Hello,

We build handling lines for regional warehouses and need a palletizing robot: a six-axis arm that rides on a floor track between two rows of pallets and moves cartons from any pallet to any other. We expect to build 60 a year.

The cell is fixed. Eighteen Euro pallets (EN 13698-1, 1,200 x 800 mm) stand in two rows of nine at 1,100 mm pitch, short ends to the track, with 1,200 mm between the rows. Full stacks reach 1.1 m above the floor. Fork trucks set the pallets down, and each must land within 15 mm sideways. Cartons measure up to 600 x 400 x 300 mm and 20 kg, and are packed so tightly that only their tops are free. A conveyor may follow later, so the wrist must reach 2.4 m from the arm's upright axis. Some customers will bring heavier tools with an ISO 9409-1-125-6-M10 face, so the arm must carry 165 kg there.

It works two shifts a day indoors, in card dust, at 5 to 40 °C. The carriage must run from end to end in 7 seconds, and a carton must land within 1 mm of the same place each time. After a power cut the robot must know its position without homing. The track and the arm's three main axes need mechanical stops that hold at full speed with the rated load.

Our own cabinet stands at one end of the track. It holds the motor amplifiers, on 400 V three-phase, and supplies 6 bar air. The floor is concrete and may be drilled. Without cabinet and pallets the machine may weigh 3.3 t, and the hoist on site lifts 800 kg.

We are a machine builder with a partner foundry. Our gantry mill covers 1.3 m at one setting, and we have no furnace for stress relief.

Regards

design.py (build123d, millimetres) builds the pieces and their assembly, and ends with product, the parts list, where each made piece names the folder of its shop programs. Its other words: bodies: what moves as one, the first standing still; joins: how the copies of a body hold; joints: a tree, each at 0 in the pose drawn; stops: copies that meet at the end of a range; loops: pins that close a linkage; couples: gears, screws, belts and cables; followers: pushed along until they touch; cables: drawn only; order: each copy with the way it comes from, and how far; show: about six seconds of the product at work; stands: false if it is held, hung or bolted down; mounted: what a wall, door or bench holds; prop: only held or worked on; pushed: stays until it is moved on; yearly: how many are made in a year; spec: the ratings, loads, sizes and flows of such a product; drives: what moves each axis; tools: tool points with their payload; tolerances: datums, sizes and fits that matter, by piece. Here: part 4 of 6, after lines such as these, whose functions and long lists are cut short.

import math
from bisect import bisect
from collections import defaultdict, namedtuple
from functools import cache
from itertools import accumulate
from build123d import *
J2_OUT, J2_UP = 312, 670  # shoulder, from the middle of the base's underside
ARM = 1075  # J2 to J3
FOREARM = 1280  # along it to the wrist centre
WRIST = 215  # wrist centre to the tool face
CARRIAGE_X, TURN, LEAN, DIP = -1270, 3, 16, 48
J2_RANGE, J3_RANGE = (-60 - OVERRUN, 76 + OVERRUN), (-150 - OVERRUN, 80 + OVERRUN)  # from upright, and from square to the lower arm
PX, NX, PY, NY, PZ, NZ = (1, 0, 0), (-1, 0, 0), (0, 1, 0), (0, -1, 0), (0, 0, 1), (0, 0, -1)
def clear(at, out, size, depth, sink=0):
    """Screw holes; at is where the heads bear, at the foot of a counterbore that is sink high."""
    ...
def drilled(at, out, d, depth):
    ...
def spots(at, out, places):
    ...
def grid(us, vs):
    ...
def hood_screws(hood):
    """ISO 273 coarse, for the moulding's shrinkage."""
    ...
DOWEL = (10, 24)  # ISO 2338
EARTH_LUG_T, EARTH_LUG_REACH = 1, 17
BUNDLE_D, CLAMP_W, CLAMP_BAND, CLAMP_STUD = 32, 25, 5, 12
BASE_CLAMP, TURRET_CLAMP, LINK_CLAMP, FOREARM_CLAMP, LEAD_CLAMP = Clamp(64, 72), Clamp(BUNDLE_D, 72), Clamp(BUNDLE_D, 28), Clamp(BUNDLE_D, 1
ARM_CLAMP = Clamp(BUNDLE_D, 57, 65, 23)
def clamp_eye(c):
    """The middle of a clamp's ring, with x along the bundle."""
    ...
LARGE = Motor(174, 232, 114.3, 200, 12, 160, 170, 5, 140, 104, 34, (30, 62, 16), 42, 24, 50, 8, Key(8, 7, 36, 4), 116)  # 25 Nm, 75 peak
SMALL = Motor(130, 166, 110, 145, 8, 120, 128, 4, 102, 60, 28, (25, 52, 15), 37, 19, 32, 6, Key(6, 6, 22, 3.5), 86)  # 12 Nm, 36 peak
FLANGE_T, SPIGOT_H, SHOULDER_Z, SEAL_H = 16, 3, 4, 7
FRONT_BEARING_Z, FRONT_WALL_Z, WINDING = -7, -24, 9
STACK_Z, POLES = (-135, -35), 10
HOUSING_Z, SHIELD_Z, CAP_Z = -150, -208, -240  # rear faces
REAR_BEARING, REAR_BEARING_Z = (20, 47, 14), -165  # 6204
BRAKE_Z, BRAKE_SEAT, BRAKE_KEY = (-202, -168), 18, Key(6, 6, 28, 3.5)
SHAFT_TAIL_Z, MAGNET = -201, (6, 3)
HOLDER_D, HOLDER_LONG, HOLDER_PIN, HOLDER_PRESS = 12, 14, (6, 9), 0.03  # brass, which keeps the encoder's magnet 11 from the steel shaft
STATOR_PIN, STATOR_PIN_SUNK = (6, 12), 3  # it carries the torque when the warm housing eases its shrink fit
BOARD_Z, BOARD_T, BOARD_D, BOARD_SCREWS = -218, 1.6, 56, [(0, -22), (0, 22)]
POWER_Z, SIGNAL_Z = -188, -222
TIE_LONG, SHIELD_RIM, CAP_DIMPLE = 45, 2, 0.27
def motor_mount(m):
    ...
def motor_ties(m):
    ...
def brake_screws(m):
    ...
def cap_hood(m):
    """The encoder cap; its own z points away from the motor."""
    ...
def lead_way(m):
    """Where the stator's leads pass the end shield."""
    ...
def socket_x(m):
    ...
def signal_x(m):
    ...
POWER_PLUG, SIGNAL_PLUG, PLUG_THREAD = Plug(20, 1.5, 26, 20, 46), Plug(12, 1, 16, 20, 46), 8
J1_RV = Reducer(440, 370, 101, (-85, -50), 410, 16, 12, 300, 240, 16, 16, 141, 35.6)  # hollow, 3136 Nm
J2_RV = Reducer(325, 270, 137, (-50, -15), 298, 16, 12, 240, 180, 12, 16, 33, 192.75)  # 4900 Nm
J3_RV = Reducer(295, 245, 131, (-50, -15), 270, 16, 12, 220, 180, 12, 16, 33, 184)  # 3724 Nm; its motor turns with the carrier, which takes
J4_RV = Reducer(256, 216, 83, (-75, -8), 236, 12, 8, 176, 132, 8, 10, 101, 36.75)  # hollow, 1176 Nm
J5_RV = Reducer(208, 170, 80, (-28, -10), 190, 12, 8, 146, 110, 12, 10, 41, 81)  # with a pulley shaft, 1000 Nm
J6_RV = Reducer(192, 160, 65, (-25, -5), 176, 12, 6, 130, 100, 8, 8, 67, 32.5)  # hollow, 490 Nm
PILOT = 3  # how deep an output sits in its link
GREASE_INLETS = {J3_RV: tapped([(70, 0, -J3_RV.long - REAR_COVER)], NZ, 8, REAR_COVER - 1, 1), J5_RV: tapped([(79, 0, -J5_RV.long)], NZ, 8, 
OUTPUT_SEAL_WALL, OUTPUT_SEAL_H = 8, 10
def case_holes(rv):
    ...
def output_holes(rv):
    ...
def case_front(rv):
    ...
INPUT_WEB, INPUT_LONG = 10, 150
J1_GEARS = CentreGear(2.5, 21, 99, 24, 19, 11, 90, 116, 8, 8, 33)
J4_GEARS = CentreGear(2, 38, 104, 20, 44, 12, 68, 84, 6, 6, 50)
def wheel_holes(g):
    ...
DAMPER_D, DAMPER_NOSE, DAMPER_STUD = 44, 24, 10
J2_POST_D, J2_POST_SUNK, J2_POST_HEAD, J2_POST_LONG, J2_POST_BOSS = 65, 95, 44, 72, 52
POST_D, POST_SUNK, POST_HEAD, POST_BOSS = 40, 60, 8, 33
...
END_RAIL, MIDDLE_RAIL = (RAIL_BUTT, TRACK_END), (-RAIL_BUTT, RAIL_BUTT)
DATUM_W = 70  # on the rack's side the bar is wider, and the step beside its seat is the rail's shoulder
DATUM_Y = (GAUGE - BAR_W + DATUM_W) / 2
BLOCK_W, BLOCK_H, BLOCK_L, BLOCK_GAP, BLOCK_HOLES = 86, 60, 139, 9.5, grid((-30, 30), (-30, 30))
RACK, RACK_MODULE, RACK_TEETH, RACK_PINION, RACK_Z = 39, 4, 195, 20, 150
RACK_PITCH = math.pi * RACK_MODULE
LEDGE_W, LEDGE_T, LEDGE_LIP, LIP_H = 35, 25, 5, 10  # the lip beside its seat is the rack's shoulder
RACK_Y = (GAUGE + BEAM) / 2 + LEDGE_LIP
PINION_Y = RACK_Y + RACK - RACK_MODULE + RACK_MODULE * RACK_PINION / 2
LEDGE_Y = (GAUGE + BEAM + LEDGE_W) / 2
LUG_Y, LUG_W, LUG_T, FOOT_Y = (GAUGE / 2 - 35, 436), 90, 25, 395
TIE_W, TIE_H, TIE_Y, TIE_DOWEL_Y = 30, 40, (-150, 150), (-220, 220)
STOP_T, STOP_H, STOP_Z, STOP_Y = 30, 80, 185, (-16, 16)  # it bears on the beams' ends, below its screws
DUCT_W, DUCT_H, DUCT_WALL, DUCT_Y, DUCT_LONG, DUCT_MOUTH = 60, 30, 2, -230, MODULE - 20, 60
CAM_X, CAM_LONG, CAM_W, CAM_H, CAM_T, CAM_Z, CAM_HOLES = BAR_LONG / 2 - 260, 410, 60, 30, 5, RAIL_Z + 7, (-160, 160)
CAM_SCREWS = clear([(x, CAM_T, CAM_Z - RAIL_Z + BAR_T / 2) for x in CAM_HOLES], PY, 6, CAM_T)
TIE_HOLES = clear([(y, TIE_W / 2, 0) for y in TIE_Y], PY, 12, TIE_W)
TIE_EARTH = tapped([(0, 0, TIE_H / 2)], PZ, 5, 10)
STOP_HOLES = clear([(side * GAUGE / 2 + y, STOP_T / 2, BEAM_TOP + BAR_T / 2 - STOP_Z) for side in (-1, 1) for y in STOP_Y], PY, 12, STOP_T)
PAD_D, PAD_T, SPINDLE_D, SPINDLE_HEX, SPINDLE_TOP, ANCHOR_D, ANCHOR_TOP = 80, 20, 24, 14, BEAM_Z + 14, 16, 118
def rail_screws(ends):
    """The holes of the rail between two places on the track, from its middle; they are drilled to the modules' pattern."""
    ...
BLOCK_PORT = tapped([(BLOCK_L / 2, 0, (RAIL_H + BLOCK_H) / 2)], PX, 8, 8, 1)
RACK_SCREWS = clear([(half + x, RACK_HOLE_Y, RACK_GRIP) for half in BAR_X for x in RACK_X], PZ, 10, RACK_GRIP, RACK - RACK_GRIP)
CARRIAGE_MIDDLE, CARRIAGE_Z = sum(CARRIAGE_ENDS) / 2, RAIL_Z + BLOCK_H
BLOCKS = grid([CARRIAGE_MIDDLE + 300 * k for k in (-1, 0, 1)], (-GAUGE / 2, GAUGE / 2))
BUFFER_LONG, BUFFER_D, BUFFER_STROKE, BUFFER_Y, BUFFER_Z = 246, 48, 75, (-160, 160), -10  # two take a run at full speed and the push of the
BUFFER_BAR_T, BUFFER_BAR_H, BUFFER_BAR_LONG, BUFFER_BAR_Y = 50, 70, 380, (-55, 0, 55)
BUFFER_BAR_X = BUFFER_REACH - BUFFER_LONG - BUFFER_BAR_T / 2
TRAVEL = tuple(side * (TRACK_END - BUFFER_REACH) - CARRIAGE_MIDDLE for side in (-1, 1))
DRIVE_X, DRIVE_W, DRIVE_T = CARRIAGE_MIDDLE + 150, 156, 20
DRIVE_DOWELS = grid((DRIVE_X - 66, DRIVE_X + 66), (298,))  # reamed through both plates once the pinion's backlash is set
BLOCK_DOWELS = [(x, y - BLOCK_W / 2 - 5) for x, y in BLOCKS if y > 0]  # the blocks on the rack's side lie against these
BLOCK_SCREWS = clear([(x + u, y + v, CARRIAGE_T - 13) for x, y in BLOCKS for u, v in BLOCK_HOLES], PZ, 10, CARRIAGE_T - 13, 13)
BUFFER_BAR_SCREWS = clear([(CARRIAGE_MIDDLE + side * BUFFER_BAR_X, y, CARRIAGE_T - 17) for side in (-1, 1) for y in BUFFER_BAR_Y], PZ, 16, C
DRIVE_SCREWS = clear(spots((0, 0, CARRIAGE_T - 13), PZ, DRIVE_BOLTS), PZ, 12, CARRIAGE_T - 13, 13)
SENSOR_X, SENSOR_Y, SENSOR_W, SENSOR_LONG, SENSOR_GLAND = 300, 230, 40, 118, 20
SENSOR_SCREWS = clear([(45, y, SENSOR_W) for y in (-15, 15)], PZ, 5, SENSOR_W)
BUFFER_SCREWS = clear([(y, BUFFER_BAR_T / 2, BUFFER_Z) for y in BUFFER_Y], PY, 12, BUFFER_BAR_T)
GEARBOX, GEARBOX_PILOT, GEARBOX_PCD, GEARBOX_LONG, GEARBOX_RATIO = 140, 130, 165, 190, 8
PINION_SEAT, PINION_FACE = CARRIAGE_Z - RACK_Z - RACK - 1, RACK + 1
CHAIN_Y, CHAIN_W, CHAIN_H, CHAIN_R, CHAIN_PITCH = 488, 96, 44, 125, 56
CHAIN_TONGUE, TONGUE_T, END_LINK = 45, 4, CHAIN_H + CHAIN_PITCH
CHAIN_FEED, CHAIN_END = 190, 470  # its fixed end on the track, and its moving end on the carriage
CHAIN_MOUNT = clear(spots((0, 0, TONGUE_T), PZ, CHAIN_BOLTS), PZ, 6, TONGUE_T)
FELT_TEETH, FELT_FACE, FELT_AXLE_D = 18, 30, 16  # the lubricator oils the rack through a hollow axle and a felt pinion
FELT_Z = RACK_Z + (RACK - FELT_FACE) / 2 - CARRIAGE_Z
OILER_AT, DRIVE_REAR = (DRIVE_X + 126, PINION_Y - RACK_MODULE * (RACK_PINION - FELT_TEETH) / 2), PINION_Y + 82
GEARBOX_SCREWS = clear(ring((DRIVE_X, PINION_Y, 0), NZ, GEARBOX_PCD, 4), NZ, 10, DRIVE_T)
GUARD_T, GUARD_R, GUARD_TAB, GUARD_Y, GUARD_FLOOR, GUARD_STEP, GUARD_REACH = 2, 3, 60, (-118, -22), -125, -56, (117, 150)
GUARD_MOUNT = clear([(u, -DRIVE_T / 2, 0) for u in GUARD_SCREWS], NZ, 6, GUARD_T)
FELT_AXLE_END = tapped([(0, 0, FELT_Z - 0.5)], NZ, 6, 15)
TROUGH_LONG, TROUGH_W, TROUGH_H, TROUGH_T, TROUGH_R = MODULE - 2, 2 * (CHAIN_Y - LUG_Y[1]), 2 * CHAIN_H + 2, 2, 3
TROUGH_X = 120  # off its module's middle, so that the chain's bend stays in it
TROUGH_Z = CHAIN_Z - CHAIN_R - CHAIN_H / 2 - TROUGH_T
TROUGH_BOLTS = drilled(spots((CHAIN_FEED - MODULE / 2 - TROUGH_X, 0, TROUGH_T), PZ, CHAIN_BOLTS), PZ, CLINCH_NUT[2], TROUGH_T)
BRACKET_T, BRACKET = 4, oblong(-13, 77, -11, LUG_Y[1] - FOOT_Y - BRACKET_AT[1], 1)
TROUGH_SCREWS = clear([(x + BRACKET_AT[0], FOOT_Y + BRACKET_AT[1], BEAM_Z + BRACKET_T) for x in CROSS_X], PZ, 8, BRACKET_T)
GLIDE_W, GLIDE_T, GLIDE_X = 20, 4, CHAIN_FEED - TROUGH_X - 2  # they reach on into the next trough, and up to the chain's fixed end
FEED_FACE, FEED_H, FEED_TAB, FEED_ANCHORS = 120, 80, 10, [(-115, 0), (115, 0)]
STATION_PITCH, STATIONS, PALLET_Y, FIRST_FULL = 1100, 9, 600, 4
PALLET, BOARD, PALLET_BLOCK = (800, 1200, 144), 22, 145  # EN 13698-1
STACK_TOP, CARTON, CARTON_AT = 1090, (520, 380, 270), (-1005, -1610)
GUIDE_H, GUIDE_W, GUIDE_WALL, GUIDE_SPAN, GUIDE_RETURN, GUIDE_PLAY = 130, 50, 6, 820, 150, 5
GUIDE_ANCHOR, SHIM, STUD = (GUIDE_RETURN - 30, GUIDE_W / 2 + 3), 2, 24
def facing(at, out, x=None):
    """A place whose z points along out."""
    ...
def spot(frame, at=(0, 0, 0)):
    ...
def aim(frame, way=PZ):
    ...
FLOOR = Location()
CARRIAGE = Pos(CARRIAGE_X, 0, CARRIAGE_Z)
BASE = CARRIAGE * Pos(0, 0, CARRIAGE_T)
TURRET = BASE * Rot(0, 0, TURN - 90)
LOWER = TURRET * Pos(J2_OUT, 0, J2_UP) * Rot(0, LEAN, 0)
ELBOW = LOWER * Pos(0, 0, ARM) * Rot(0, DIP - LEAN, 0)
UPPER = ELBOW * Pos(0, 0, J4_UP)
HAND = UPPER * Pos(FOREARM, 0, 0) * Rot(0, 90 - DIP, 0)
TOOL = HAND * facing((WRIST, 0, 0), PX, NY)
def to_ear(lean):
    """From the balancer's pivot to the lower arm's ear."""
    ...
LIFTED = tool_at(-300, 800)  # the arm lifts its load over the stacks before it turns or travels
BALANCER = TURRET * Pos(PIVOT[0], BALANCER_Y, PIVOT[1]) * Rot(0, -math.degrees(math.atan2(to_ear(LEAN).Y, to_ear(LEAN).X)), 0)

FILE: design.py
# The harness's clamps, from the base on; x is the bundle's way
BUNDLE_CLAMPS = [("Harness clamp", "carriage", BASE * facing(BASE_CLAMP_AT, NZ, NX), BASE_CLAMP), ("Turret clamp", "turret", TURRET * facing(TURRET_CLAMP_AT, PZ, PY), TURRET_CLAMP),
                 *(("Arm clamp", "lower arm", LOWER * facing(at, PY, way), ARM_CLAMP) for at, way in zip(ARM_CLAMPS_AT, (PZ, NZ))), ("Link clamp", "elbow", ELBOW * facing(ELBOW_CLAMP_AT, PZ, NY), LINK_CLAMP),
                 ("Forearm clamp", "forearm", UPPER * facing(FOREARM_CLAMP_AT, NY, PX), FOREARM_CLAMP)]
LEAD_CLAMPS = [("Lead clamp", "turret", TURRET * facing(at, NY, way), LEAD_CLAMP) for at, way in zip(LEAD_CLAMPS_AT, ((-1, 0, 2), (3, 0, 2)))]

# ---------------------------------------------------------------- where each copy goes, in the order of assembly
# Socket screws in steel and iron are class 12.9, those on plastic covers are only hand tight, and all are set with threadlocker. The flanges and screws
# that close a grease room or the gripper's vacuum room have liquid gasket on them. Neither is listed as a join
PLACES, BODIES = defaultdict(list), defaultdict(list)
JOINS, JOINTS, COUPLES, DRIVES, CABLES, MOUNTED, MOTORS = [], [], [], [], [], [], {}
SCREWS = set()


def fit(name, body, *places):
    """Notes copies of a piece on a body, and gives their names."""
    copies = [f"{name}-{len(PLACES[name]) + k + 1}" for k in range(len(places))]
    PLACES[name] += places
    BODIES[body] += copies
    return copies


def put(copies, frame, way, travel):
    return {"put": copies, "from": aim(frame, way), "travel": travel}


def moved(copies, frame, *moves):
    return {"put": copies, "path": [[round(v * Vector(move).length, 3) for v in aim(frame, move)] for move in moves]}


def joined(copies, others, how):
    JOINS.extend([a, b, how] for a in copies for b in others)
    return copies


def at_holes(frame, holes, lift=0):
    return [frame * facing(p, holes.out) * Pos(0, 0, lift) for p in holes.at]


def screws(body, frame, holes, length, name=None):
    if not name:
        SCREWS.add((holes.size, length))
    return put(fit(name or f"Screw M{holes.size}x{length}", body, *at_holes(frame, holes)), frame, holes.out, length + 2)


def end_screw(body, frame, size, length):
    """A large washer and a screw, which hold a hub on its shaft."""
    SCREWS.add((size, length))
    return [put(fit(f"Washer M{size}", body, frame), frame, PZ, 20), put(fit(f"Screw M{size}x{length}", body, frame * Pos(0, 0, WASHERS[size][2])), frame, PZ, length + 2)]


def earth(body, frame, way):
    """A lug under a screw of its own, on bare metal, and its green and yellow wire."""
    lay(3.5, wire(body, frame, ((EARTH_LUG_REACH, 0, 3), PX)) + way, "#7fb529 plastic")
    return [put(fit("Earth lug", body, frame), frame, PZ, 20), screws(body, frame, clear([(0, 0, EARTH_LUG_T)], PZ, 5, 0), 8)]


def clamps_on(body, *farther):
    return [moved(fit(name, body, frame), frame, (0, 0, CLAMP_STUD + 2), *farther) for name, on, frame, _ in BUNDLE_CLAMPS + LEAD_CLAMPS if on == body]


def grease(name, body, frame, at, out):
    """A grease room's nipple, or the plug beyond the reducer that is taken out while it is filled."""
    return put(fit(name, body, frame * facing(at, out)), frame, out, 15)


def j3_stop(body, frame, casting):
    post = joined(fit("Stop post", body, frame), [casting], "press")
    return [{"group": "J3 stop", "steps": [{"put": post}, put(joined(fit("Stop bumper", body, frame), post, "press"), frame, NZ, POST_SUNK + BUMPER_LONG + 5)]},
            put(["@J3 stop"], frame, PZ, POST_SUNK + 5)]


def j1_stop(body, slot):
    """The slotted block, which is screwed down, reamed with the base and doweled, then the trailing pin and the two dampers."""
    JOINTS.append({"name": "trailing pin", "type": "slide", "on": body, "moves": "trailing pin", "at": spot(slot), "axis": aim(slot, PX), "range": [-TRAIL, TRAIL]})
    slotted = fit("Slotted block", body, slot)
    dowels = joined(fit("Stop dowel", body, *(slot * Pos(x, y, -SLOTTED_DOWEL[1] / 2) for x, y, _ in SLOTTED_DOWELS.at)), slotted, "press")
    dampers = fit("J1 damper", body, *(slot * facing((end * DAMPER_X, 0, DAMPER_Z), (-end, 0, 0)) for end in (-1, 1)))
    return [put(slotted, slot, PZ, 30), screws(body, slot, SLOTTED_SCREWS, 25), put(dowels, slot, PZ, SLOTTED_T + SLOTTED_DOWEL[1]),
            moved(fit("Trailing pin", "trailing pin", slot * Pos(0, 0, SLOTTED_FLOOR)), slot, ((LIPS_X + DAMPER_X) / 2, 0, 0), (0, 0, SLOTTED_T)),
            put(dampers, slot, PZ, SLOTTED_T), *(screws(body, slot, holes, 40) for holes in DAMPER_SCREWS)]


def key_place(frame, key, d, z):
    return frame * Pos(d / 2 - key.sunk, 0, z)


def bearing(size, frame, inner_body, outer_body):
    return fit(f"Bearing {size} inner", inner_body, frame), fit(f"Bearing {size} outer", outer_body, frame)


def hinge(name, on, moves, frame, way=PZ, **more):
    JOINTS.append({"name": name, "type": "hinge", "on": on, "moves": moves, "at": spot(frame), "axis": aim(frame, way), **more})


def couple(follows, drive, ratio, between, **more):
    COUPLES.append({"follows": follows, "drive": drive, "ratio": ratio, "between": between, **more})


def wire(body, frame, *stations):
    """Points of a cable, each with its heading."""
    return [[body, spot(frame, at), aim(frame, way)] for at, way in stations]


def lay(d, through, finish="black rubber"):
    CABLES.append({"d": d, "finish": finish, "through": through})


WASHERS = {5: (5.5, 18, 2), 6: (6.6, 22, 2), 8: (9, 28, 3), 10: (11, 34, 3), 16: (17.5, 56, 5)}  # ISO 7094
MOTOR_NAMES = {LARGE: ("Large", 6206), SMALL: ("Small", 6205)}


def motor(axis, m, body, frame, leads, clock=0):
    """Builds a servo motor aside; its plugs' leads leave along leads, and its key stands at clock."""
    (size, front), rotor, spin = MOTOR_NAMES[m], f"{axis} rotor", frame * Rot(0, 0, clock)
    rear = frame * facing((0, 0, SHIELD_Z), NZ, PX)
    housing, shield, cap = fit(f"{size} motor housing", body, frame), fit(f"{size} end shield", body, frame), fit(f"{size} encoder cap", body, rear)
    stator, shaft = fit(f"{size} stator", body, frame), fit(f"{size} motor shaft", rotor, spin)
    magnets = joined(fit(f"{size} rotor", rotor, spin), shaft, "press")
    rings = [bearing(front, frame * Pos(0, 0, FRONT_BEARING_Z - m.bearing[2]), rotor, body), bearing(6204, frame * Pos(0, 0, REAR_BEARING_Z), rotor, body)]
    joined(rings[0][0] + rings[1][0], shaft, "press"), joined(rings[0][1], housing, "press")
    plugs = [frame * facing((socket_x(m), 0, POWER_Z), PX, leads), frame * facing((signal_x(m), 0, SIGNAL_Z), PX, leads)]
    board, lead = frame * Pos(0, 0, BOARD_Z - BOARD_T), lead_way(m)
    hinge(rotor, body, rotor, frame)
    MOTORS[axis] = {"by": stator + magnets, "spin": spin, "plugs": [wire(body, at, ((p.reach, 0, p.rise), NX)) for at, p in zip(plugs, (POWER_PLUG, SIGNAL_PLUG))]}
    socket, tail = socket_x(m) - PLUG_THREAD, frame * Pos(0, 0, SHAFT_TAIL_Z)
    holder = joined(fit("Magnet holder", rotor, tail), shaft, "press")
    pin = joined(fit("Stator pin", body, frame * facing((m.stator / 2 - STATOR_PIN_SUNK, 0, sum(STACK_Z) / 2), PX)), housing, "press")
    lay(3, wire(body, frame, ((lead - 1.5, 0, STACK_Z[0] - WINDING + 0.5), NZ), ((lead, 0, REAR_BEARING_Z), NZ), ((lead, 0, BRAKE_Z[1] - 4), NZ), ((socket, 0, POWER_Z + 3), PX)))
    lay(2, wire(body, frame, ((m.brake / 2, 0, POWER_Z - 4), PX), ((socket, 0, POWER_Z - 4), PX)))
    lay(3, wire(body, frame, ((21, 0, BOARD_Z - BOARD_T - 3), PX), ((signal_x(m) - PLUG_THREAD, 0, SIGNAL_Z), PX)))
    return [
        {"group": f"{axis} shaft", "steps": [
            {"put": shaft}, put(magnets, frame, NZ, 190), put([*rings[0][0], *rings[0][1]], frame, PZ, 90)]},
        {"group": f"{axis} encoder", "steps": [
            {"put": cap}, put(fit("Encoder board", body, board), frame, PZ, 30),
            screws(body, board, drilled(spots((0, 0, BOARD_T), PZ, BOARD_SCREWS), PZ, 0, 0), 9.5, "Board screw"), put(fit("Signal plug", body, plugs[1]), frame, PX, 12)]},
        {"group": f"{axis} motor", "steps": [
            {"put": housing}, put(joined(stator, housing, "press"), frame, NZ, 130), put(pin, frame, PX, 20),  # the housing is warmed to take the stator
            put([f"@{axis} shaft"], frame, NZ, 220), put(shield, frame, NZ, 80), screws(body, frame, motor_ties(m), TIE_LONG),
            put([*rings[1][0], *rings[1][1]], frame, NZ, 80), put(fit("Wave washer", body, frame * Pos(0, 0, BRAKE_Z[1])), frame, NZ, 60),
            moved(fit("Brake key", rotor, key_place(spin, BRAKE_KEY, BRAKE_SEAT, sum(BRAKE_Z) / 2)), spin, (6, 0, 0), (0, 0, -50)),
            put(fit(f"{size} brake", body, frame) + fit(f"{size} brake disc", rotor, spin), frame, NZ, 60), screws(body, frame, brake_screws(m), 45), put(fit("Power plug", body, plugs[0]), frame, PX, 12),
            put(holder, frame, NZ, 25), put(joined(fit("Encoder magnet", rotor, tail * Pos(0, 0, -HOLDER_LONG)), holder, "glue"), frame, NZ, 10),
            put([f"@{axis} encoder"], frame, NZ, 30), screws(body, rear, hood_screws(cap_hood(m)), 12),
            put(joined(fit(f"{size} shaft seal", body, frame * Pos(0, 0, SPIGOT_H - SEAL_H)), housing, "press"), frame, PZ, 70),
            put(fit(f"{size} motor key", rotor, key_place(spin, m.key, m.end, SHOULDER_Z + m.end_long / 2)), spin, PX, 12)]}]


def drive(axis, rated, peak, speed, **more):
    DRIVES.append({"joint": axis, "by": MOTORS[axis]["by"], "rated": rated, "peak": peak, "speed": speed, "brake": True, **more})


# ---- track; the modules are MAG welded in a jig
def track_module(k):
    at, up, across_track = Pos((k + 0.5) * MODULE - TRACK_END, 0, 0), BEAM_Z + BEAM / 2, Rot(0, 0, 90)
    beams = [fit("Beam", "track", at * Pos(0, side * GAUGE / 2, up)) for side in (-1, 1)]
    both = beams[0] + beams[1]
    crosses = joined(fit("Cross member", "track", *(at * facing((x + CROSS_W / 2, 0, up), NX, PY) for x in CROSS_X)), both, "weld")
    ties = [at * Pos(end * (MODULE - TIE_W) / 2, 0, BEAM_TOP - TIE_H / 2) * across_track for end in (-1, 1) if 0 <= k + end < MODULES]
    feet = [[at * Pos(x, side * FOOT_Y, 0) * Rot(0, 0, 90 - 90 * side) for x in CROSS_X] for side in (-1, 1)]
    pads, bar_z = feet[0] + feet[1], BEAM_TOP + BAR_T / 2
    *bars, ledges = ([fit(name, "track", at * Pos(x, y, z)) for x in BAR_X] for name, y, z in (("Rail bar", -GAUGE / 2, bar_z), ("Datum bar", DATUM_Y, bar_z), ("Rack ledge", LEDGE_Y, RACK_Z - LEDGE_T / 2)))
    tie_bars = joined(fit("Tie bar", "track", *ties), both, "weld")
    steps = [{"put": beams[0]}, put(crosses + tie_bars, at, PY, 50), put(beams[1], at, PY, 50)]
    for beam, row, halves in zip(beams, feet, bars):
        steps += [put(joined(fit("Foot lug", "track", *(f * Pos(0, 0, BEAM_Z - LUG_T) for f in row)), beam, "weld"), at, NZ, 30), *(put(joined(bar, beam, "weld"), at, PZ, 30) for bar in halves)]
    levellers, anchors = fit("Levelling foot", "track", *pads), fit("Foot anchor", "track", *pads)
    steps += [*(put(joined(ledge, beams[1], "weld"), at, PY, 40) for ledge in ledges),
              put(joined(fit("Duct", "track", at * Pos(0, DUCT_Y, BEAM_TOP + DUCT_H / 2)), crosses, "weld"), at, PZ, 40),
              put(levellers + fit("Foot spindle", "track", *pads), at, NZ, 50), put(fit("Lock nut", "track", *(f * Pos(0, 0, BEAM_Z) for f in pads)), at, PZ, SPINDLE_HEX + 2)]
    MOUNTED.extend(levellers + anchors)
    steps = [{"group": f"module {k + 1}", "steps": steps}, put([f"@module {k + 1}"], at, PZ, 300)]
    if k:
        dowels = joined(fit("Dowel", "track", *(ties[0] * facing((y, (TIE_W - DOWEL[1]) / 2, 0), PY) for y in TIE_DOWEL_Y)), tie_bars[:1], "press")
        nuts = fit("Nut M12", "track", *(ties[0] * facing((y, -TIE_W / 2, 0), NY) for y in TIE_Y))
        steps += [put(dowels, at, PX, 50), screws("track", ties[0] * Pos(0, TIE_W, 0), TIE_HOLES, 75), put(nuts, at, PX, 20)]
    steps += [put(anchors, at, PZ, SPINDLE_TOP + 5), put(fit("Nut M16", "track", *(f * Pos(0, 0, SPINDLE_TOP) for f in pads)), at, PZ, ANCHOR_TOP - SPINDLE_TOP + 2)]
    if k == MODULES // 2:
        steps += earth("track", ties[0] * Pos(*TIE_EARTH.at[0]) * Rot(0, 0, -90), wire("track", FLOOR, ((65, 0, BEAM_TOP - 30), NZ), ((65, 0, SHIM + FEED_H), NZ)))
    return steps


def feed_box():
    studs = [Pos(*at, 0) for at in FEED_ANCHORS]
    anchors = fit("Floor anchor", "track", *studs)
    MOUNTED.extend(anchors)
    return [{"put": anchors}, put(fit("Feed box", "track", Pos(0, 0, SHIM)), FLOOR, PZ, 30), put(fit("Nut M12", "track", *(p * Pos(0, 0, SHIM + FEED_TAB) for p in studs)), FLOOR, PZ, STUD)]


def rails():
    steps = []
    for side in (-1, 1):
        for name, ends, angle in (("Middle rail", MIDDLE_RAIL, 0), ("Rail", END_RAIL, 180), ("Rail", END_RAIL, 0)):
            rail = Pos(0, side * GAUGE / 2, RAIL_Z) * Rot(0, 0, angle) * Pos(sum(ends) / 2, 0, 0)
            steps += [put(fit(name, "track", rail), FLOOR, PZ, 60), screws("track", rail, rail_screws(ends), 35)]
    for end in (-1, 1):
        cam = Pos(end * (TRACK_END - BAR_LONG / 2 + CAM_X), DATUM_Y - DATUM_W / 2, CAM_Z) * Rot(180, 0, 0)
        steps += [put(fit("Limit cam", "track", cam), cam, PY, 30), screws("track", cam, CAM_SCREWS, 16)]
    return steps


def rack_and_trough(k):
    at = Pos((k + 0.5) * MODULE - TRACK_END, 0, 0)
    trough = at * Pos(TROUGH_X, CHAIN_Y, TROUGH_Z)
    sheet = fit("Trough", "track", trough)
    fittings = [put(joined(fit("Trough bracket", "track", *at_holes(at, TROUGH_SCREWS, -BRACKET_T)), sheet, "weld"), at, NY, 20)]
    if k < MODULES // 2:
        strips = [trough * Pos(GLIDE_X, side * ((TROUGH_W - GLIDE_W) / 2 - TROUGH_T), TROUGH_T + CHAIN_H - GLIDE_T / 2) for side in (-1, 1)]
        fittings.append(put(joined(fit("Glide bar", "track", *strips), sheet, "weld"), at, PZ, 60))
    elif k == MODULES // 2:
        fittings.append(put(joined(fit("Clinch nut", "track", *(trough * facing((x, y, 0), NZ) for x, y, _ in TROUGH_BOLTS.at)), sheet, "press"), at, NZ, 20))
    return [{"group": f"trough {k + 1}", "steps": [{"put": sheet}, *fittings]},
            put(fit("Rack", "track", Pos((k + 0.5 - MODULES / 2) * RACK_TEETH * RACK_PITCH, RACK_Y, RACK_Z)), at, PZ, 60), screws("track", at * Pos(0, RACK_Y, RACK_Z), RACK_SCREWS, 40),
            moved([f"@trough {k + 1}"], at, (GLIDE_X + 5, 0, 0), (0, 0, TROUGH_H + 20)), screws("track", at, TROUGH_SCREWS, 16, "Trough screw")]


def energy_chain():
    """It is laid in the trough with its lines drawn in, and its moving end is folded back onto the drive plate."""
    fixed, moving = Pos(CHAIN_FEED, CHAIN_Y, TROUGH_Z + TROUGH_T), CARRIAGE * Pos(CHAIN_END, CHAIN_Y, 0)
    return [moved(fit("Energy chain", "track", fixed), FLOOR, (CHAIN_TONGUE + 5, 0, 0), (0, 0, TROUGH_H)), screws("track", fixed, CHAIN_MOUNT, 12, "Button screw"),
            put(fit("Chain end", "carriage", moving), moving, PZ, 60), screws("carriage", moving, CHAIN_MOUNT, 12, "Button screw")]


def carriage():
    body, top = "carriage", CARRIAGE * Pos(0, 0, -DRIVE_T)
    box, radius = CARRIAGE * facing((DRIVE_X, PINION_Y, 0), NZ, PX), RACK_MODULE * RACK_PINION / 2
    shaft = box * Rot(0, 0, 90 + math.degrees((CARRIAGE_X + DRIVE_X) / radius))
    flange, guard = box * Pos(0, 0, -GEARBOX_LONG), CARRIAGE * facing((DRIVE_X, DRIVE_REAR + GUARD_T, 0), NY, PX)
    steps = motor("track", LARGE, body, flange, NY)
    case, output, hub = fit("Gearbox", body, box), fit("Gearbox output", "track pinion", shaft), fit("Gearbox input", "track rotor", flange * Pos(0, 0, SHOULDER_Z))
    pinion = joined(fit("Rack pinion", "track pinion", shaft * Pos(0, 0, PINION_SEAT)), output, "press")
    JOINTS.insert(0, {"name": "track", "type": "slide", "on": "track", "moves": body, "at": spot(CARRIAGE), "axis": PX, "range": [end - CARRIAGE_X for end in TRAVEL],
                      "after": LIFTED})
    hinge("track pinion", body, "track pinion", box)
    couple("track pinion", "track", math.degrees(1 / radius), pinion + ["Rack-2"], unit=True)  # it runs on all four racks
    couple("track rotor", "track pinion", GEARBOX_RATIO, hub + output, unit=True)
    drive("track", 3200, 8000, 1500)
    oiler, felt_r = CARRIAGE * Pos(*OILER_AT), RACK_MODULE * FELT_TEETH / 2
    roller = oiler * facing((0, 0, FELT_Z + FELT_FACE), NZ, PX) * Rot(0, 0, 90 + math.degrees((CARRIAGE_X + OILER_AT[0]) / felt_r))
    felt = fit("Felt pinion", "felt pinion", roller)
    hinge("felt pinion", body, "felt pinion", roller)
    couple("felt pinion", "track", math.degrees(1 / felt_r), felt + ["Rack-2"], unit=True)
    steps.append({"group": "track drive", "steps": [
        {"put": fit("Drive plate", body, top)}, put(case + output + hub, top, PZ, 110), screws(body, top, GEARBOX_SCREWS, 35),
        put(pinion, top, NZ, 50), *end_screw("track pinion", shaft * Pos(0, 0, PINION_SEAT + PINION_FACE), 16, 30), put(["@track motor"], top, PZ, 70), screws(body, flange, motor_mount(LARGE), 30),
        put(fit("Pinion guard", body, guard), top, PY, GUARD_REACH[1]), screws(body, guard, GUARD_MOUNT, 12, "Button screw"),
        put(fit("Felt axle", body, oiler), top, NZ, 15), put(felt, top, NZ, 40), *end_screw(body, oiler * facing(FELT_AXLE_END.at[0], NZ), 6, 12), put(fit("Lubricator", body, oiler), top, PZ, 30)]})
    plate = fit("Carriage plate", body, CARRIAGE)
    datums, keepers = (joined(fit("Dowel", body, *(CARRIAGE * Pos(x, y, -DOWEL[1] / 2) for x, y in places)), plate, "press") for places in (BLOCK_DOWELS, DRIVE_DOWELS))
    pins = [joined(fit(name, body, BASE * facing((x, y, 0), PZ, (x, y, 0))), plate, "press")[0] for name, (x, y) in zip(("Round locating pin", "Flat-sided locating pin"), BASE_PINS)]
    table = [{"put": plate}, put(datums, top, NZ, 20), put(pins, top, PZ, PIN_SHANK[1] + 5)]
    for end in (-1, 1):
        bar = CARRIAGE * Pos(CARRIAGE_MIDDLE + end * BUFFER_BAR_X, 0, -BUFFER_BAR_H / 2) * Rot(0, 0, 90 * end)
        sensor = CARRIAGE * facing((CARRIAGE_MIDDLE + end * SENSOR_X, SENSOR_Y, 0), NZ, (-end, 0, 0))
        table += [put(fit("Buffer bar", body, bar), bar, NZ, 40), put(fit("Buffer", body, *(bar * facing((y, -BUFFER_BAR_T / 2, BUFFER_Z), NY, PX) for y in BUFFER_Y)), bar, NY, 40),
                  screws(body, bar, BUFFER_SCREWS, 65), put(fit("Limit sensor", body, sensor), sensor, PZ, 30), screws(body, sensor, SENSOR_SCREWS, 50)]
    table += [screws(body, CARRIAGE, BUFFER_BAR_SCREWS, 50), moved(["@track drive"], top, (0, 0, -2), (0, 120, 0)), screws(body, CARRIAGE, DRIVE_SCREWS, 45), put(keepers, top, PZ, 60)]
    steps.append({"group": "carriage", "steps": table})
    for x, y in BLOCKS[::-1]:
        runner = Pos(CARRIAGE_X + x, y, RAIL_Z) * Rot(0, 0, 180 * (x < DRIVE_X))
        steps += [put(fit("Guide block", body, runner), FLOOR, NX, TRACK_END + CARRIAGE_X + x + BLOCK_L), grease("Grease nipple", body, runner, BLOCK_PORT.at[0], PX)]
    steps += [put(["@carriage"], top, PZ, 200), screws(body, CARRIAGE, BLOCK_SCREWS, 40)]
    for end in (-1, 1):
        stop = Pos(end * (TRACK_END + STOP_T / 2), 0, STOP_Z) * Rot(0, 0, -90 * end)
        steps += [put(fit("Stop bar", "track", stop), stop, PY, 40), screws("track", stop, STOP_HOLES, 50)]
    return steps


def centre_gear_stage(axis, rv, g, m, body, reducer, flange, leads, screw):
    """A hollow reducer's input, its centre gear, and the motor with its pinion; gives the input, the steps for the gear, and those for the motor."""
    gear, toward = f"{axis} centre gear", (reducer.inverse() * flange).position
    back = (flange.inverse() * reducer).position
    spin = reducer * Rot(0, 0, math.degrees(math.atan2(toward.Y, toward.X)) + 180 / g.wheel)
    seat = spin * facing((0, 0, -rv.long - g.proud), NZ, PX)
    steps = motor(axis, m, body, flange, leads, math.degrees(math.atan2(back.Y, back.X)))
    shoulder = MOTORS[axis]["spin"] * Pos(0, 0, SHOULDER_Z)
    hollow, wheel, pinion = fit(f"{axis} reducer input", gear, spin), fit(f"{axis} centre gear", gear, seat), fit(f"{axis} pinion", f"{axis} rotor", shoulder)
    steps[-1]["steps"] += [put(pinion, flange, PZ, 60), *end_screw(f"{axis} rotor", shoulder * Pos(0, 0, m.end_long + 0.5), m.end_screw, 2 * m.end_screw + 4)]
    hinge(gear, body, gear, reducer)
    couple(gear, axis, -rv.ratio, hollow + [f"{axis} reducer output-1"], unit=True)
    couple(f"{axis} rotor", gear, -g.wheel / g.pinion, pinion + wheel)
    return hollow, [put(wheel, seat, PZ, 20), screws(gear, seat, wheel_holes(g), screw)], steps + [put([f"@{axis} motor"], flange, NZ, 80), screws(body, flange, motor_mount(m), MOTOR_SCREW[m])]


def reducer(axis, rv, case, case_body, output, output_body, inner=(), more=()):
    """Builds a reducer aside, with its output's lip seal; inner is its input, and more are further steps."""
    housing = fit(f"{axis} reducer", case_body, case)
    lip = joined(fit(f"{axis} output seal", case_body, case * Pos(0, 0, case_front(rv) - OUTPUT_SEAL_H)), housing, "press")
    inlet = [grease("Grease nipple", case_body, case, GREASE_INLETS[rv].at[0], NZ)] if rv in GREASE_INLETS else []
    return {"group": f"{axis} reducer", "steps": [{"put": [*housing, *fit(f"{axis} reducer output", output_body, output), *inner]}, put(lip, case, PZ, 25), *inlet, *more]}


def direct_motor(axis, rv, body, flange, leads):
    """A large motor on the axis of a solid reducer, with that reducer's input gear."""
    steps, rotor = motor(axis, LARGE, body, flange, leads), f"{axis} rotor"
    shoulder = flange * Pos(0, 0, SHOULDER_Z)
    gear = fit(f"{axis} input gear", rotor, shoulder)
    steps[-1]["steps"] += [put(gear, flange, PZ, 60), screws(rotor, shoulder, clear([(0, 0, LARGE.end_long + 0.5 + INPUT_WEB)], PZ, 8, 0), 25) | {"travel": 120}]
    couple(rotor, axis, rv.ratio, gear + [f"{axis} reducer output-1"], unit=True)
    return steps + [put([f"@{axis} motor"], flange, NZ, 170), screws(body, flange, motor_mount(LARGE), MOTOR_SCREW[LARGE])]


MOTOR_SCREW = {LARGE: 30, SMALL: 25}

def base_and_turret():
    body, j1 = "carriage", facing((0, 0, DECK_Z[1]), NZ, PX)
    hinge("J1", body, "turret", BASE, range=[90 - TURN + end * 180 for end in (-1, 1)])  # the controller's limits; its zero is along the track
    stop = j1_stop(body, BASE * SLOTTED_AT)
    hollow, gear, last = centre_gear_stage("J1", J1_RV, J1_GEARS, LARGE, "turret", TURRET * j1, TURRET * facing(J1_MOTOR_AT, NZ, NX), PY, 45)
    drive("J1", 3136, 7840, 110)
    base, turret, box = fit("Base", body, BASE), fit("Turret", "turret", TURRET), BASE * facing((NECK_X, 0, BOX_Z), PX, PY)
    bolts = screws(body, BASE, BASE_FEET, 70)["put"]
    panel, battery = box * Pos(0, 0, BOX_D), box * Pos(BATTERY_X, 0, BOX_D + PANEL_T)
    lid = battery * Pos(0, 0, CASE_FLANGE)
    return [
        reducer("J1", J1_RV, TURRET * j1, "turret", BASE * j1, body, hollow, gear),
        {"group": "turret", "steps": [
            {"put": turret}, put(joined(fit("J1 tube seal", "turret", TURRET * Pos(0, 0, GEAR_ROOM_TOP + 1)), turret, "press"), BASE, NZ, 100),
            put(["@J1 reducer"], BASE, NZ, 100), screws("turret", TURRET * j1, case_holes(J1_RV), 55),
            grease("Grease nipple", "turret", TURRET, J1_NIPPLE, PZ), grease("Grease nipple", "turret", TURRET, J2_NIPPLE, PX),
            put(joined(fit("J2 post", "turret", TURRET * facing(J2_POST_AT, PY)), turret, "press"), TURRET, PY, J2_POST_SUNK + 5), *clamps_on("turret")]},
        {"group": "base", "steps": [
            {"put": base}, put(joined(fit("J1 cable tube", body, BASE * Pos(0, 0, DECK_Z[1] - J1_TUBE.foot)), base, "press"), BASE, PZ, 120),
            *stop, grease("Drain plug", body, BASE, DRAIN_AT, NX), put(["@turret"], BASE, PZ, 220), screws(body, BASE, J1_OUTPUT_SCREWS, 55),
            *clamps_on(body, (0, 0, BASE_CLAMP_AT[2])), put(fit("Connector box", body, box), box, PZ, 40), screws(body, box, BOX_MOUNT, 20),
            *earth(body, box * Pos(*EARTH_AT) * Rot(0, 0, 180), wire(body, panel, ((SOCKETS[0][0][0] + 12, SOCKETS[0][0][1], PANEL_T - PLUG_THREAD), PZ))),
            put(fit("Connector panel", body, panel), box, PZ, 30), screws(body, panel, PANEL_MOUNT, 12),
            put(fit("Battery box", body, battery), box, PZ, CASE_DEEP + 5), screws(body, battery, BATTERY_MOUNT, 12),
            *(put(fit(name, body, panel * Pos(*at, PANEL_T)), box, PZ, 12) for name, (at, _) in zip(("Arm power socket", "Arm signal socket", "Air inlet"), SOCKETS))]},
        put(["@base"], BASE, PZ, 100), put(bolts[:4] + bolts[5::2], BASE, PZ, 72), moved(bolts[4::2], BASE, (0, 0, 72), (-200, 200, 0)), *last,
        put(fit("Encoder cell", body, *(battery * Pos(*at, CELL_Z) for at in CELLS)), box, PZ, CELL_LONG + 5), put(fit("Battery lid", body, lid), box, PZ, 20), screws(body, lid, LID_MOUNT, 10)]


def lower_arm():
    body, j2 = "lower arm", facing((0, J2_FACE_Y, 0), PY, PX)
    hinge("J2", "turret", body, LOWER, PY, range=[end - LEAN for end in J2_RANGE])
    case = TURRET * Pos(J2_OUT, 0, J2_UP) * j2
    arm, clevis, pin = fit("Lower arm", body, LOWER), BALANCER * facing((to_ear(LEAN).length, 0, 0), PX, NZ), TURRET * facing((PIVOT[0], PIVOT_Y[0], PIVOT[1]), PY, PX)
    steps = [reducer("J2", J2_RV, case, "turret", LOWER * j2, body), put(["@J2 reducer"], LOWER, PY, 130), screws("turret", case, case_holes(J2_RV), 55),
             put(arm, LOWER, PY, 60), screws(body, LOWER, J2_OUTPUT_SCREWS, 70), grease("Grease plug", body, LOWER, J2_OUTLET, PY), *clamps_on(body),
             *(put(fit("J2 damper", body, LOWER * seat), LOWER * seat, PZ, DAMPER_STUD + 5) for seat in DAMPER_SEATS),
             put(joined(fit("Ear bush", body, LOWER * facing((EAR[0], BALANCER_Y - EAR_T / 2, EAR[1]), PY)), arm, "press"), LOWER, PY, 50),
             *direct_motor("J2", J2_RV, "turret", TURRET * facing((J2_OUT, BARREL_Y[0], J2_UP), PY, NX), NY)]
    drive("J2", 4080, 12240, 110)
    hinge("balancer", "turret", "balancer", BALANCER, PY, range=[-10, 30])
    JOINTS.append({"name": "balancer rod", "type": "slide", "on": "balancer", "moves": "balancer rod", "at": spot(clevis), "axis": aim(clevis),
                   "range": [SHORTEST - 2 - to_ear(LEAN).length, SHORTEST + GAS_STROKE - 2 - to_ear(LEAN).length]})
    housing, along, cross = fit("Balancer housing", "balancer", BALANCER), BALANCER * facing((0, 0, 0), PX, PY), clevis * facing((0, CLEVIS_W / 2, 0), NY)
    cap = along * Pos(0, 0, BALANCER_FRONT)
    return steps + [  # the gas spring is fitted empty, and charged by its valve once both pins are in; it is let down the same way
        {"group": "gas spring", "steps": [
            {"put": fit("Gas spring", "balancer", along) + fit("Gas spring rod", "balancer rod", clevis)}, put(fit("Charging valve", "balancer", cap * Pos(*VALVE_AT)), cap, PZ, 15),
            put(fit("Balancer cap", "balancer", cap), cap, PZ, 120),
            screws("balancer", cap, GAS_MOUNT, 35), put(fit("Clevis", "balancer rod", clevis), cap, PZ, 35),
            put(fit("Set screw", "balancer rod", clevis * facing((0, ROD_THREAD / 2 + ROD_LOCK, CLEVIS_CUTS[-1].at[0][2]), PY)), clevis, PY, ROD_LOCK + 5)]},
        {"group": "balancer", "steps": [
            {"put": housing}, *(put(joined(fit("Pivot bush", "balancer", BALANCER * facing((0, out[1] * (BALANCER_HUB + BUSH_PROUD - BUSH[2]), 0), out)), housing, "press"), BALANCER, out, 60) for out in (PY, NY)),
            put(["@gas spring"], cap, PZ, 290), screws("balancer", cap, CAP_MOUNT, 35)]},
        put(["@balancer"], BALANCER, PZ, 300), put(joined(fit("Pivot pin", "turret", pin), ["Turret-1"], "press"), pin, NZ, PIVOT_LONG + 10),
        put(fit("Pivot washer", "turret", pin * Pos(0, 0, PIVOT_LONG)), pin, PZ, 20), screws("turret", pin, clear([(0, 0, PIVOT_LONG + 8)], PZ, 16, 0), 35),
        put(fit("Clevis pin", "balancer rod", cross), cross, NZ, CLEVIS_W + 10), *end_screw("balancer rod", cross * Pos(0, 0, CLEVIS_W), 10, 20)]


def elbow():
    body, j3, j4 = "elbow", facing((0, J3_FACE_Y, 0), NY, PX), UPPER * facing((J4_FACE_X, 0, 0), PX, PY)
    hinge("J3", "lower arm", body, ELBOW, PY, range=[end + LEAN - DIP for end in J3_RANGE])
    hinge("J4", body, "forearm", UPPER, PX, range=[-360, 360])
    case, housing = LOWER * Pos(0, 0, ARM) * j3, fit("Elbow housing", body, ELBOW)
    steps = [reducer("J3", J3_RV, case, "lower arm", ELBOW * j3, body), put(["@J3 reducer"], ELBOW, NY, 155), screws("lower arm", case, case_holes(J3_RV), 55),
             put(housing, ELBOW, NY, 40), screws(body, ELBOW, J3_OUTPUT_SCREWS, 70), grease("Drain plug", body, ELBOW, J3_OUTLET, J3_OUTLET_WAY), *clamps_on(body),
             *j3_stop(body, ELBOW * facing(J3_POST_AT, PY), housing[0]), *direct_motor("J3", J3_RV, body, ELBOW * facing((0, J3_MOTOR_Y, 0), PY, NX), PY)]
    hollow, gear, last = centre_gear_stage("J4", J4_RV, J4_GEARS, SMALL, body, j4, ELBOW * facing(J4_MOTOR_AT, PX, NY), PY, 60)
    drive("J3", 3724, 9310, 110), drive("J4", 980, 2450, 150)
    return steps + [
        put(joined(fit("J4 tube seal", body, UPPER * facing((J4_FLOOR_X, 0, 0), NX)), housing, "press"), UPPER, PX, 110), reducer("J4", J4_RV, j4, body, j4, "forearm", hollow, gear),
        put(["@J4 reducer"], UPPER, PX, 100), screws(body, j4, case_holes(J4_RV), 70), grease("Grease nipple", body, ELBOW, J4_NIPPLE, NY), *last]


def belt_drive(axis, side, shaft, body):
    """A small motor on its plate in the forearm, and the belt to a shaft on the J5 axis."""
    out, rotor = (0, side, 0), f"{axis} rotor"
    flange, driven = UPPER * facing((MOTOR_X[side], side * SIDE_Y, 0), out, (-side, 0, 0)), shaft * Pos(0, 0, STUB_Y)
    steps, shoulder = motor(axis, SMALL, "forearm", flange, PY), flange * Pos(0, 0, SHOULDER_Z)
    small, large = fit("Motor pulley", rotor, shoulder), fit("Driven pulley", body, driven)
    belt = fit(f"{axis} belt", "forearm", UPPER * Pos(FOREARM, side * BELT_Y, 0))
    COUPLES.append({"follows": rotor, "drive": body, "between": small + large, "belt": belt[0]})
    steps[-1]["steps"] += [put(fit("Motor plate", "forearm", flange), flange, PZ, 50), screws("forearm", flange, motor_mount(SMALL), MOTOR_SCREW[SMALL]),
                           put(small, flange, PZ, 40), *end_screw(rotor, shoulder * Pos(0, 0, SMALL.end_long + 0.5), 6, 16)]
    return steps + [put([f"@{axis} motor"], flange, PZ, 250), put(fit("Washer M8", "forearm", *at_holes(flange, PLATE_MOUNT)), flange, PZ, 20),
                    screws("forearm", flange * Pos(0, 0, WASHERS[8][2]), PLATE_MOUNT, 30),
                    put(fit("Pulley key", body, key_place(driven, STUB_KEY, SMALL.end, STUB_LONG / 2)), driven, PX, 12), put(large, driven, PZ, 30),
                    *end_screw(body, driven * Pos(0, 0, STUB_LONG + 0.5), 6, 16), {"put": belt, "in_place": "wound"}]  # the belt is slipped on while the plate is slack


def forearm_and_wrist():
    body, neck, j5 = "forearm", UPPER * facing((J4_FACE_X, 0, 0), PX, PY), facing((0, J5_FACE_Y, 0), PY, PX)
    fork, along = UPPER * Pos(FOREARM, 0, 0), HAND * facing((0, 0, 0), PX, PY)
    left, right, j6 = fork * facing((0, 0, 0), PY, PX), fork * facing((0, 0, 0), NY, PX), along * Pos(0, 0, J6_FACE_X)
    cross = HAND * facing((0, 0, 0), PY, PX)
    hinge("J5", body, "wrist", HAND, PY, range=[end + DIP - 90 for end in (-125, 125)])
    hinge("J6", "wrist", "tool", TOOL, range=[-360, 360])
    hinge("J5 input", body, "J5 input", right), hinge("hollow shaft", "wrist", "hollow shaft", along), hinge("cross shaft", "wrist", "cross shaft", left)
    forearm, collar, wrist = fit("Forearm", body, UPPER), fit("Neck", body, neck), fit("Wrist housing", "wrist", HAND)
    dowels = fit("Dowel", body, neck * Pos(*NECK_DOWELS[0], NECK_LONG - DOWEL[1] / 2)) + fit("Diamond dowel", body, neck * Pos(*NECK_DOWELS[1], NECK_LONG))
    j5_input, j6_input = fit("J5 reducer input", "J5 input", right * facing((0, 0, -J5_FACE_Y), NZ, PX)), fit("J6 reducer input", "hollow shaft", j6)
    hollow, trunnion, shaft = fit("Hollow shaft", "hollow shaft", along), fit("Bevel sleeve", "wrist", cross), fit("Cross shaft", "cross shaft", cross)
    wheel = joined(fit("Bevel wheel", "hollow shaft", along * Rot(0, 0, 180 / BEVEL_TEETH[1])), hollow, "press")
    pinion, flange = fit("Bevel pinion", "cross shaft", cross), fit("Tool flange", "tool", j6)
    big = [bearing(61916, left * Pos(0, 0, FORK_BEARING_Y), "wrist", body), bearing(6013, along * Pos(0, 0, J6_BEARING_X), "hollow shaft", "wrist")]
    little = [bearing(6005, left * Pos(0, 0, y), "cross shaft", "wrist") for y in CROSS_BEARING_Y]
    for (inner, outer), journal, seat in zip(big + little, (trunnion, hollow, shaft, shaft), ([], wrist, trunnion, trunnion)):
        joined(inner, journal, "press"), joined(outer, seat, "press")
    couple("J5 input", "J5", J5_RV.ratio, j5_input + ["J5 reducer output-1"], unit=True)
    couple("hollow shaft", "J6", -J6_RV.ratio, j6_input + ["J6 reducer output-1"], unit=True)
    couple("cross shaft", "hollow shaft", -BEVEL_TEETH[1] / BEVEL_TEETH[0], pinion + wheel)
    steps = [
        {"group": "neck", "steps": [{"put": collar}, put(joined(fit("J4 cable tube", body, neck * facing((0, 0, NECK_WEB), NZ)), collar, "press"), neck, NZ, 30), put(joined(dowels, collar, "press"), neck, PZ, 15),
                                    grease("Grease plug", body, neck, J4_OUTLET, NY), put(forearm, neck, PZ, 20), screws(body, neck, NECK_SCREWS, 80)]},
        put(["@neck"], neck, PZ, 190),
        *(moved([screw], neck, (0, 0, 200), (-x, -y, 0), (-220, 0, 0)) for screw, (x, y, _) in zip(screws(body, neck, J4_OUTPUT_SCREWS, 40)["put"], J4_OUTPUT_SCREWS.at)),
        *clamps_on(body, (30, 0, 0), (0, 0, 2 * SIDE_Y)), reducer("J5", J5_RV, fork * j5, body, HAND * j5, "wrist", j5_input), moved(["@J5 reducer"], fork, (0, 110, 0), (260, 0, 0)), screws(body, UPPER, J5_CASE_SCREWS, 40),
        {"group": "hollow shaft", "steps": [{"put": hollow}, put(wheel, along, NZ, 30), put([*big[1][0], *big[1][1]], along, PZ, 110)]},
        {"group": "tool flange", "steps": [{"put": flange}, put(joined(fit("J6 cable tube", "tool", j6 * facing((0, 0, J6_TUBE.foot), NZ)), flange, "press"), j6, NZ, 30),
                                           grease("Grease plug", "tool", j6, J6_OUTLET, NY)]},
        reducer("J6", J6_RV, j6, "wrist", j6, "tool", j6_input),
        {"group": "wrist", "steps": [
            {"put": wrist}, put(["@hollow shaft"], along, PZ, 160),
            put(["@J6 reducer"], along, PZ, 60), screws("wrist", j6, case_holes(J6_RV), 25), put(["@tool flange"], along, PZ, 300), screws("tool", j6, J6_OUTPUT_SCREWS, 30),
            put(joined(fit("J6 tube seal", "wrist", along * Pos(0, 0, WRIST_TOP)), wrist, "press"), along, NZ, 20), grease("Grease nipple", "wrist", HAND, J6_NIPPLE, PZ), grease("Grease plug", "wrist", HAND, J5_OUTLET, NZ)]},
        moved(["@wrist"], HAND, (0, PILOT + 1, 0), (300, 0, 0)), screws("wrist", HAND * j5, output_holes(J5_RV), 80),
        {"group": "pinion shaft", "steps": [{"put": shaft}, put([*little[0][0], *little[0][1]], left, PZ, 120)]},
        {"group": "cross shaft", "steps": [
            {"put": trunnion}, put([*big[0][0], *big[0][1]], left, NZ, 70), put(joined(fit("Cross shaft seal", "wrist", cross * Pos(0, 0, CROSS_SEAL_Y)), trunnion, "press"), left, NZ, 30),
            put(["@pinion shaft"], left, NZ, 120), put([*little[1][0], *little[1][1]], left, PZ, 60),
            put(fit("Pulley spacer", "cross shaft", cross), left, PZ, 40), put(fit("Bevel key", "cross shaft", key_place(cross, BEVEL_KEY, BEVEL_BORE[0], BEVEL_KEY_Y)), cross, PX, 12),
            put(pinion, left, NZ, 35), *end_screw("cross shaft", cross * facing((0, 0, bevel_front(0)), NZ), 5, 12)]},
        put(["@cross shaft"], left, PZ, 130), screws("wrist", cross, SLEEVE_SCREWS, 50), *belt_drive("J5", -1, right, "J5 input"), *belt_drive("J6", 1, cross, "cross shaft")]
    drive("J5", 1000, 2500, 150), drive("J6", 490, 1225, 220, **{"with": "J5"})
    return steps


def covers():
    steps = []
    for name, side in (("Right side cover", -1), ("Left side cover", 1)):
        steps += [put(fit(name, "forearm", UPPER), UPPER, (0, side, 0), 70), screws("forearm", UPPER, cover_screws(side), 16)]
    for place in (LOWER * facing((0, ARM_LEFT, 0), PY, NX), LOWER * facing((0, ARM_LEFT, ARM), PY, PX)):
        steps += [put(fit("Arm cover", "lower arm", place), place, PZ, 40), screws("lower arm", place, hood_screws(ARM_COVER), 12)]
    shelf = ELBOW * SHELF
    for name, hood in (("Tube cover", TUBE_COVER), ("Elbow hood", ELBOW_HOOD), ("Cable box", CABLE_BOX)):
        steps += [put(fit(name, "elbow", shelf), shelf, PZ, 100), screws("elbow", shelf, hood_screws(hood), 12)]
    return steps + [put(fit("User outlet", "elbow", shelf * facing(OUTLET_AT, NX, PZ)), shelf, NX, 20)]


def gripper():
    body, column = "tool", HAND * facing((WRIST, 0, 0), PX, PY)
    roof = TOOL * Pos(0, 0, COLUMN_LONG)
    face, port = roof * Pos(0, 0, GRIPPER_H), roof * Pos(*EXHAUST, 0)
    shell, plate = fit("Gripper body", body, roof), fit("Suction plate", body, face)
    glands = [put(fit(f"Gland M{thread}", body, roof * facing((u, 0, 0), NZ)), TOOL, NZ, 12) for u, _, thread in TOOL_LINES]
    couplings = [put(fit(name, body, *at_holes(column, holes)), TOOL, NZ, 75) for name, holes in zip(("Air coupling", "Tool socket"), COUPLING_THREADS)]
    gasket = joined(fit("Gasket", body, face * Pos(0, 0, -GASKET_T)), plate, "glue")
    return [put(joined(fit("Dowel", body, column * Pos(*TOOL_DOWEL[0], -12)), ["Tool flange-1"], "press"), TOOL, PZ, 15),
            {"group": "column", "steps": [{"put": fit("Gripper column", body, column)}, *couplings]}, put(["@column"], TOOL, PZ, 30), screws(body, column, COLUMN_SCREWS, 30),
            {"group": "gripper body", "steps": [{"put": shell}, *glands]}, put(["@gripper body"], TOOL, PZ, 40),
            put(fit("Washer M8", body, *at_holes(roof, BODY_SCREWS)), TOOL, PZ, 45), screws(body, roof * Pos(0, 0, WASHERS[8][2]), BODY_SCREWS, 25),
            put(fit("Ejector", body, port * Pos(0, 0, GRIPPER_ROOF)), TOOL, PZ, 50),
            moved(fit("Silencer", body, port * facing((0, 0, -PILOT), NZ)), TOOL, (0, 0, -25), (-150, 0, 0)),
            {"group": "suction plate", "steps": [{"put": plate}, put(gasket, TOOL, NZ, 20)]}, put(["@suction plate"], TOOL, PZ, 20), screws(body, face, SUCTION_SCREWS, 16, "Plate screw"),
            put(joined(fit("Foam pad", body, face * Pos(0, 0, SUCTION_T)), plate, "glue"), TOOL, PZ, 20)]


LAYER_H = spot(TOOL, (0, 0, TOOL_LONG))[2] - CARTON[2] - PALLET[2]


def stations():
    steps = []
    for k, side in grid(range(STATIONS), (-1, 1)):
        x, back = (k - STATIONS // 2) * STATION_PITCH, side * (PALLET_Y - GUIDE_PLAY)
        rail = fit("Guide rail", "track", facing((x - GUIDE_SPAN / 2, back, SHIM + GUIDE_H / 2), (0, -side, 0), PX))
        returns = joined(fit("Guide return", "track", *(facing((x + end * GUIDE_SPAN / 2, back, SHIM + GUIDE_H / 2), (end, 0, 0), (0, side, 0)) for end in (-1, 1))), rail, "weld")
        studs = [Pos(x + end * (GUIDE_SPAN / 2 + GUIDE_ANCHOR[1]), back + side * GUIDE_ANCHOR[0], 0) for end in (-1, 1)]
        anchors, pallet = fit("Floor anchor", "track", *studs), Pos(x, side * (PALLET_Y + PALLET[1] / 2), 0)
        under = fit("Pallet", "track", pallet)
        MOUNTED.extend(anchors + under)  # the pallets aren't fastened, and only stand there by their weight
        steps += [{"group": rail[0], "steps": [{"put": returns}, put(rail, FLOOR, PZ, 150)]}, put(anchors, FLOOR, PZ, 50), put([f"@{rail[0]}"], FLOOR, PZ, 250),
                  moved(fit("Nut M12", "track", *(p * Pos(0, 0, SHIM + GUIDE_WALL) for p in studs)), FLOOR, (0, 0, STUD), (0, side * 100, 0)), put(under, FLOOR, (0, side, 0), 200)]
        if k >= FIRST_FULL or (k, side) == (FIRST_FULL - 1, -1):
            steps.append(put(joined(fit("Stack" if k >= FIRST_FULL else "Layer", "track", pallet * Pos(0, 0, PALLET[2])), under, "rests"), FLOOR, (0, side, 0), 1300))
    return steps + [put(fit("Carton", "tool", Pos(*CARTON_AT, PALLET[2] + LAYER_H)), FLOOR, NY, 600)]


ORDER = [*feed_box(), *(step for k in range(MODULES) for step in track_module(k)), *rails(), *(step for k in range(MODULES) for step in rack_and_trough(k)),
         *carriage(), *energy_chain(), *base_and_turret(), *lower_arm(), *elbow(), *forearm_and_wrist(), *covers(), *gripper(), *stations()]


# ---------------------------------------------------------------- harness
def strand(way, u, v):
    """One cable of a bundle that follows way, u to the side of its middle and v above it."""
    side, last, through = Vector(PY), Vector(way[0][2]), []
    for body, at, heading in way:
        now = Vector(heading)
        side, last = side - (last + now) * (side.dot(now) / (1 + last.dot(now))), now
        through.append([body, [round(c, 2) for c in Vector(at) + side * u + side.cross(now) * v], heading])
    return through


def held(grip, aside=0):
    """The two points of a cable in a clamp."""
    _, body, frame, size = grip
    return wire(body, frame * clamp_eye(size), *(((end * CLAMP_W / 2, aside, 0), PX) for end in (-1, 1)))


def backward(way):
    return [[body, at, [-v for v in heading]] for body, at, heading in way[::-1]]


def into_arm(grip):
    """The bundle through an angled clamp, down the hole beside it, and round into the lower arm's length."""
    _, body, frame, size = grip
    return held(grip) + wire(body, frame * clamp_eye(size), ((88, 0, 0), PX)) + wire(body, frame, ((160, 0, -87), PX))
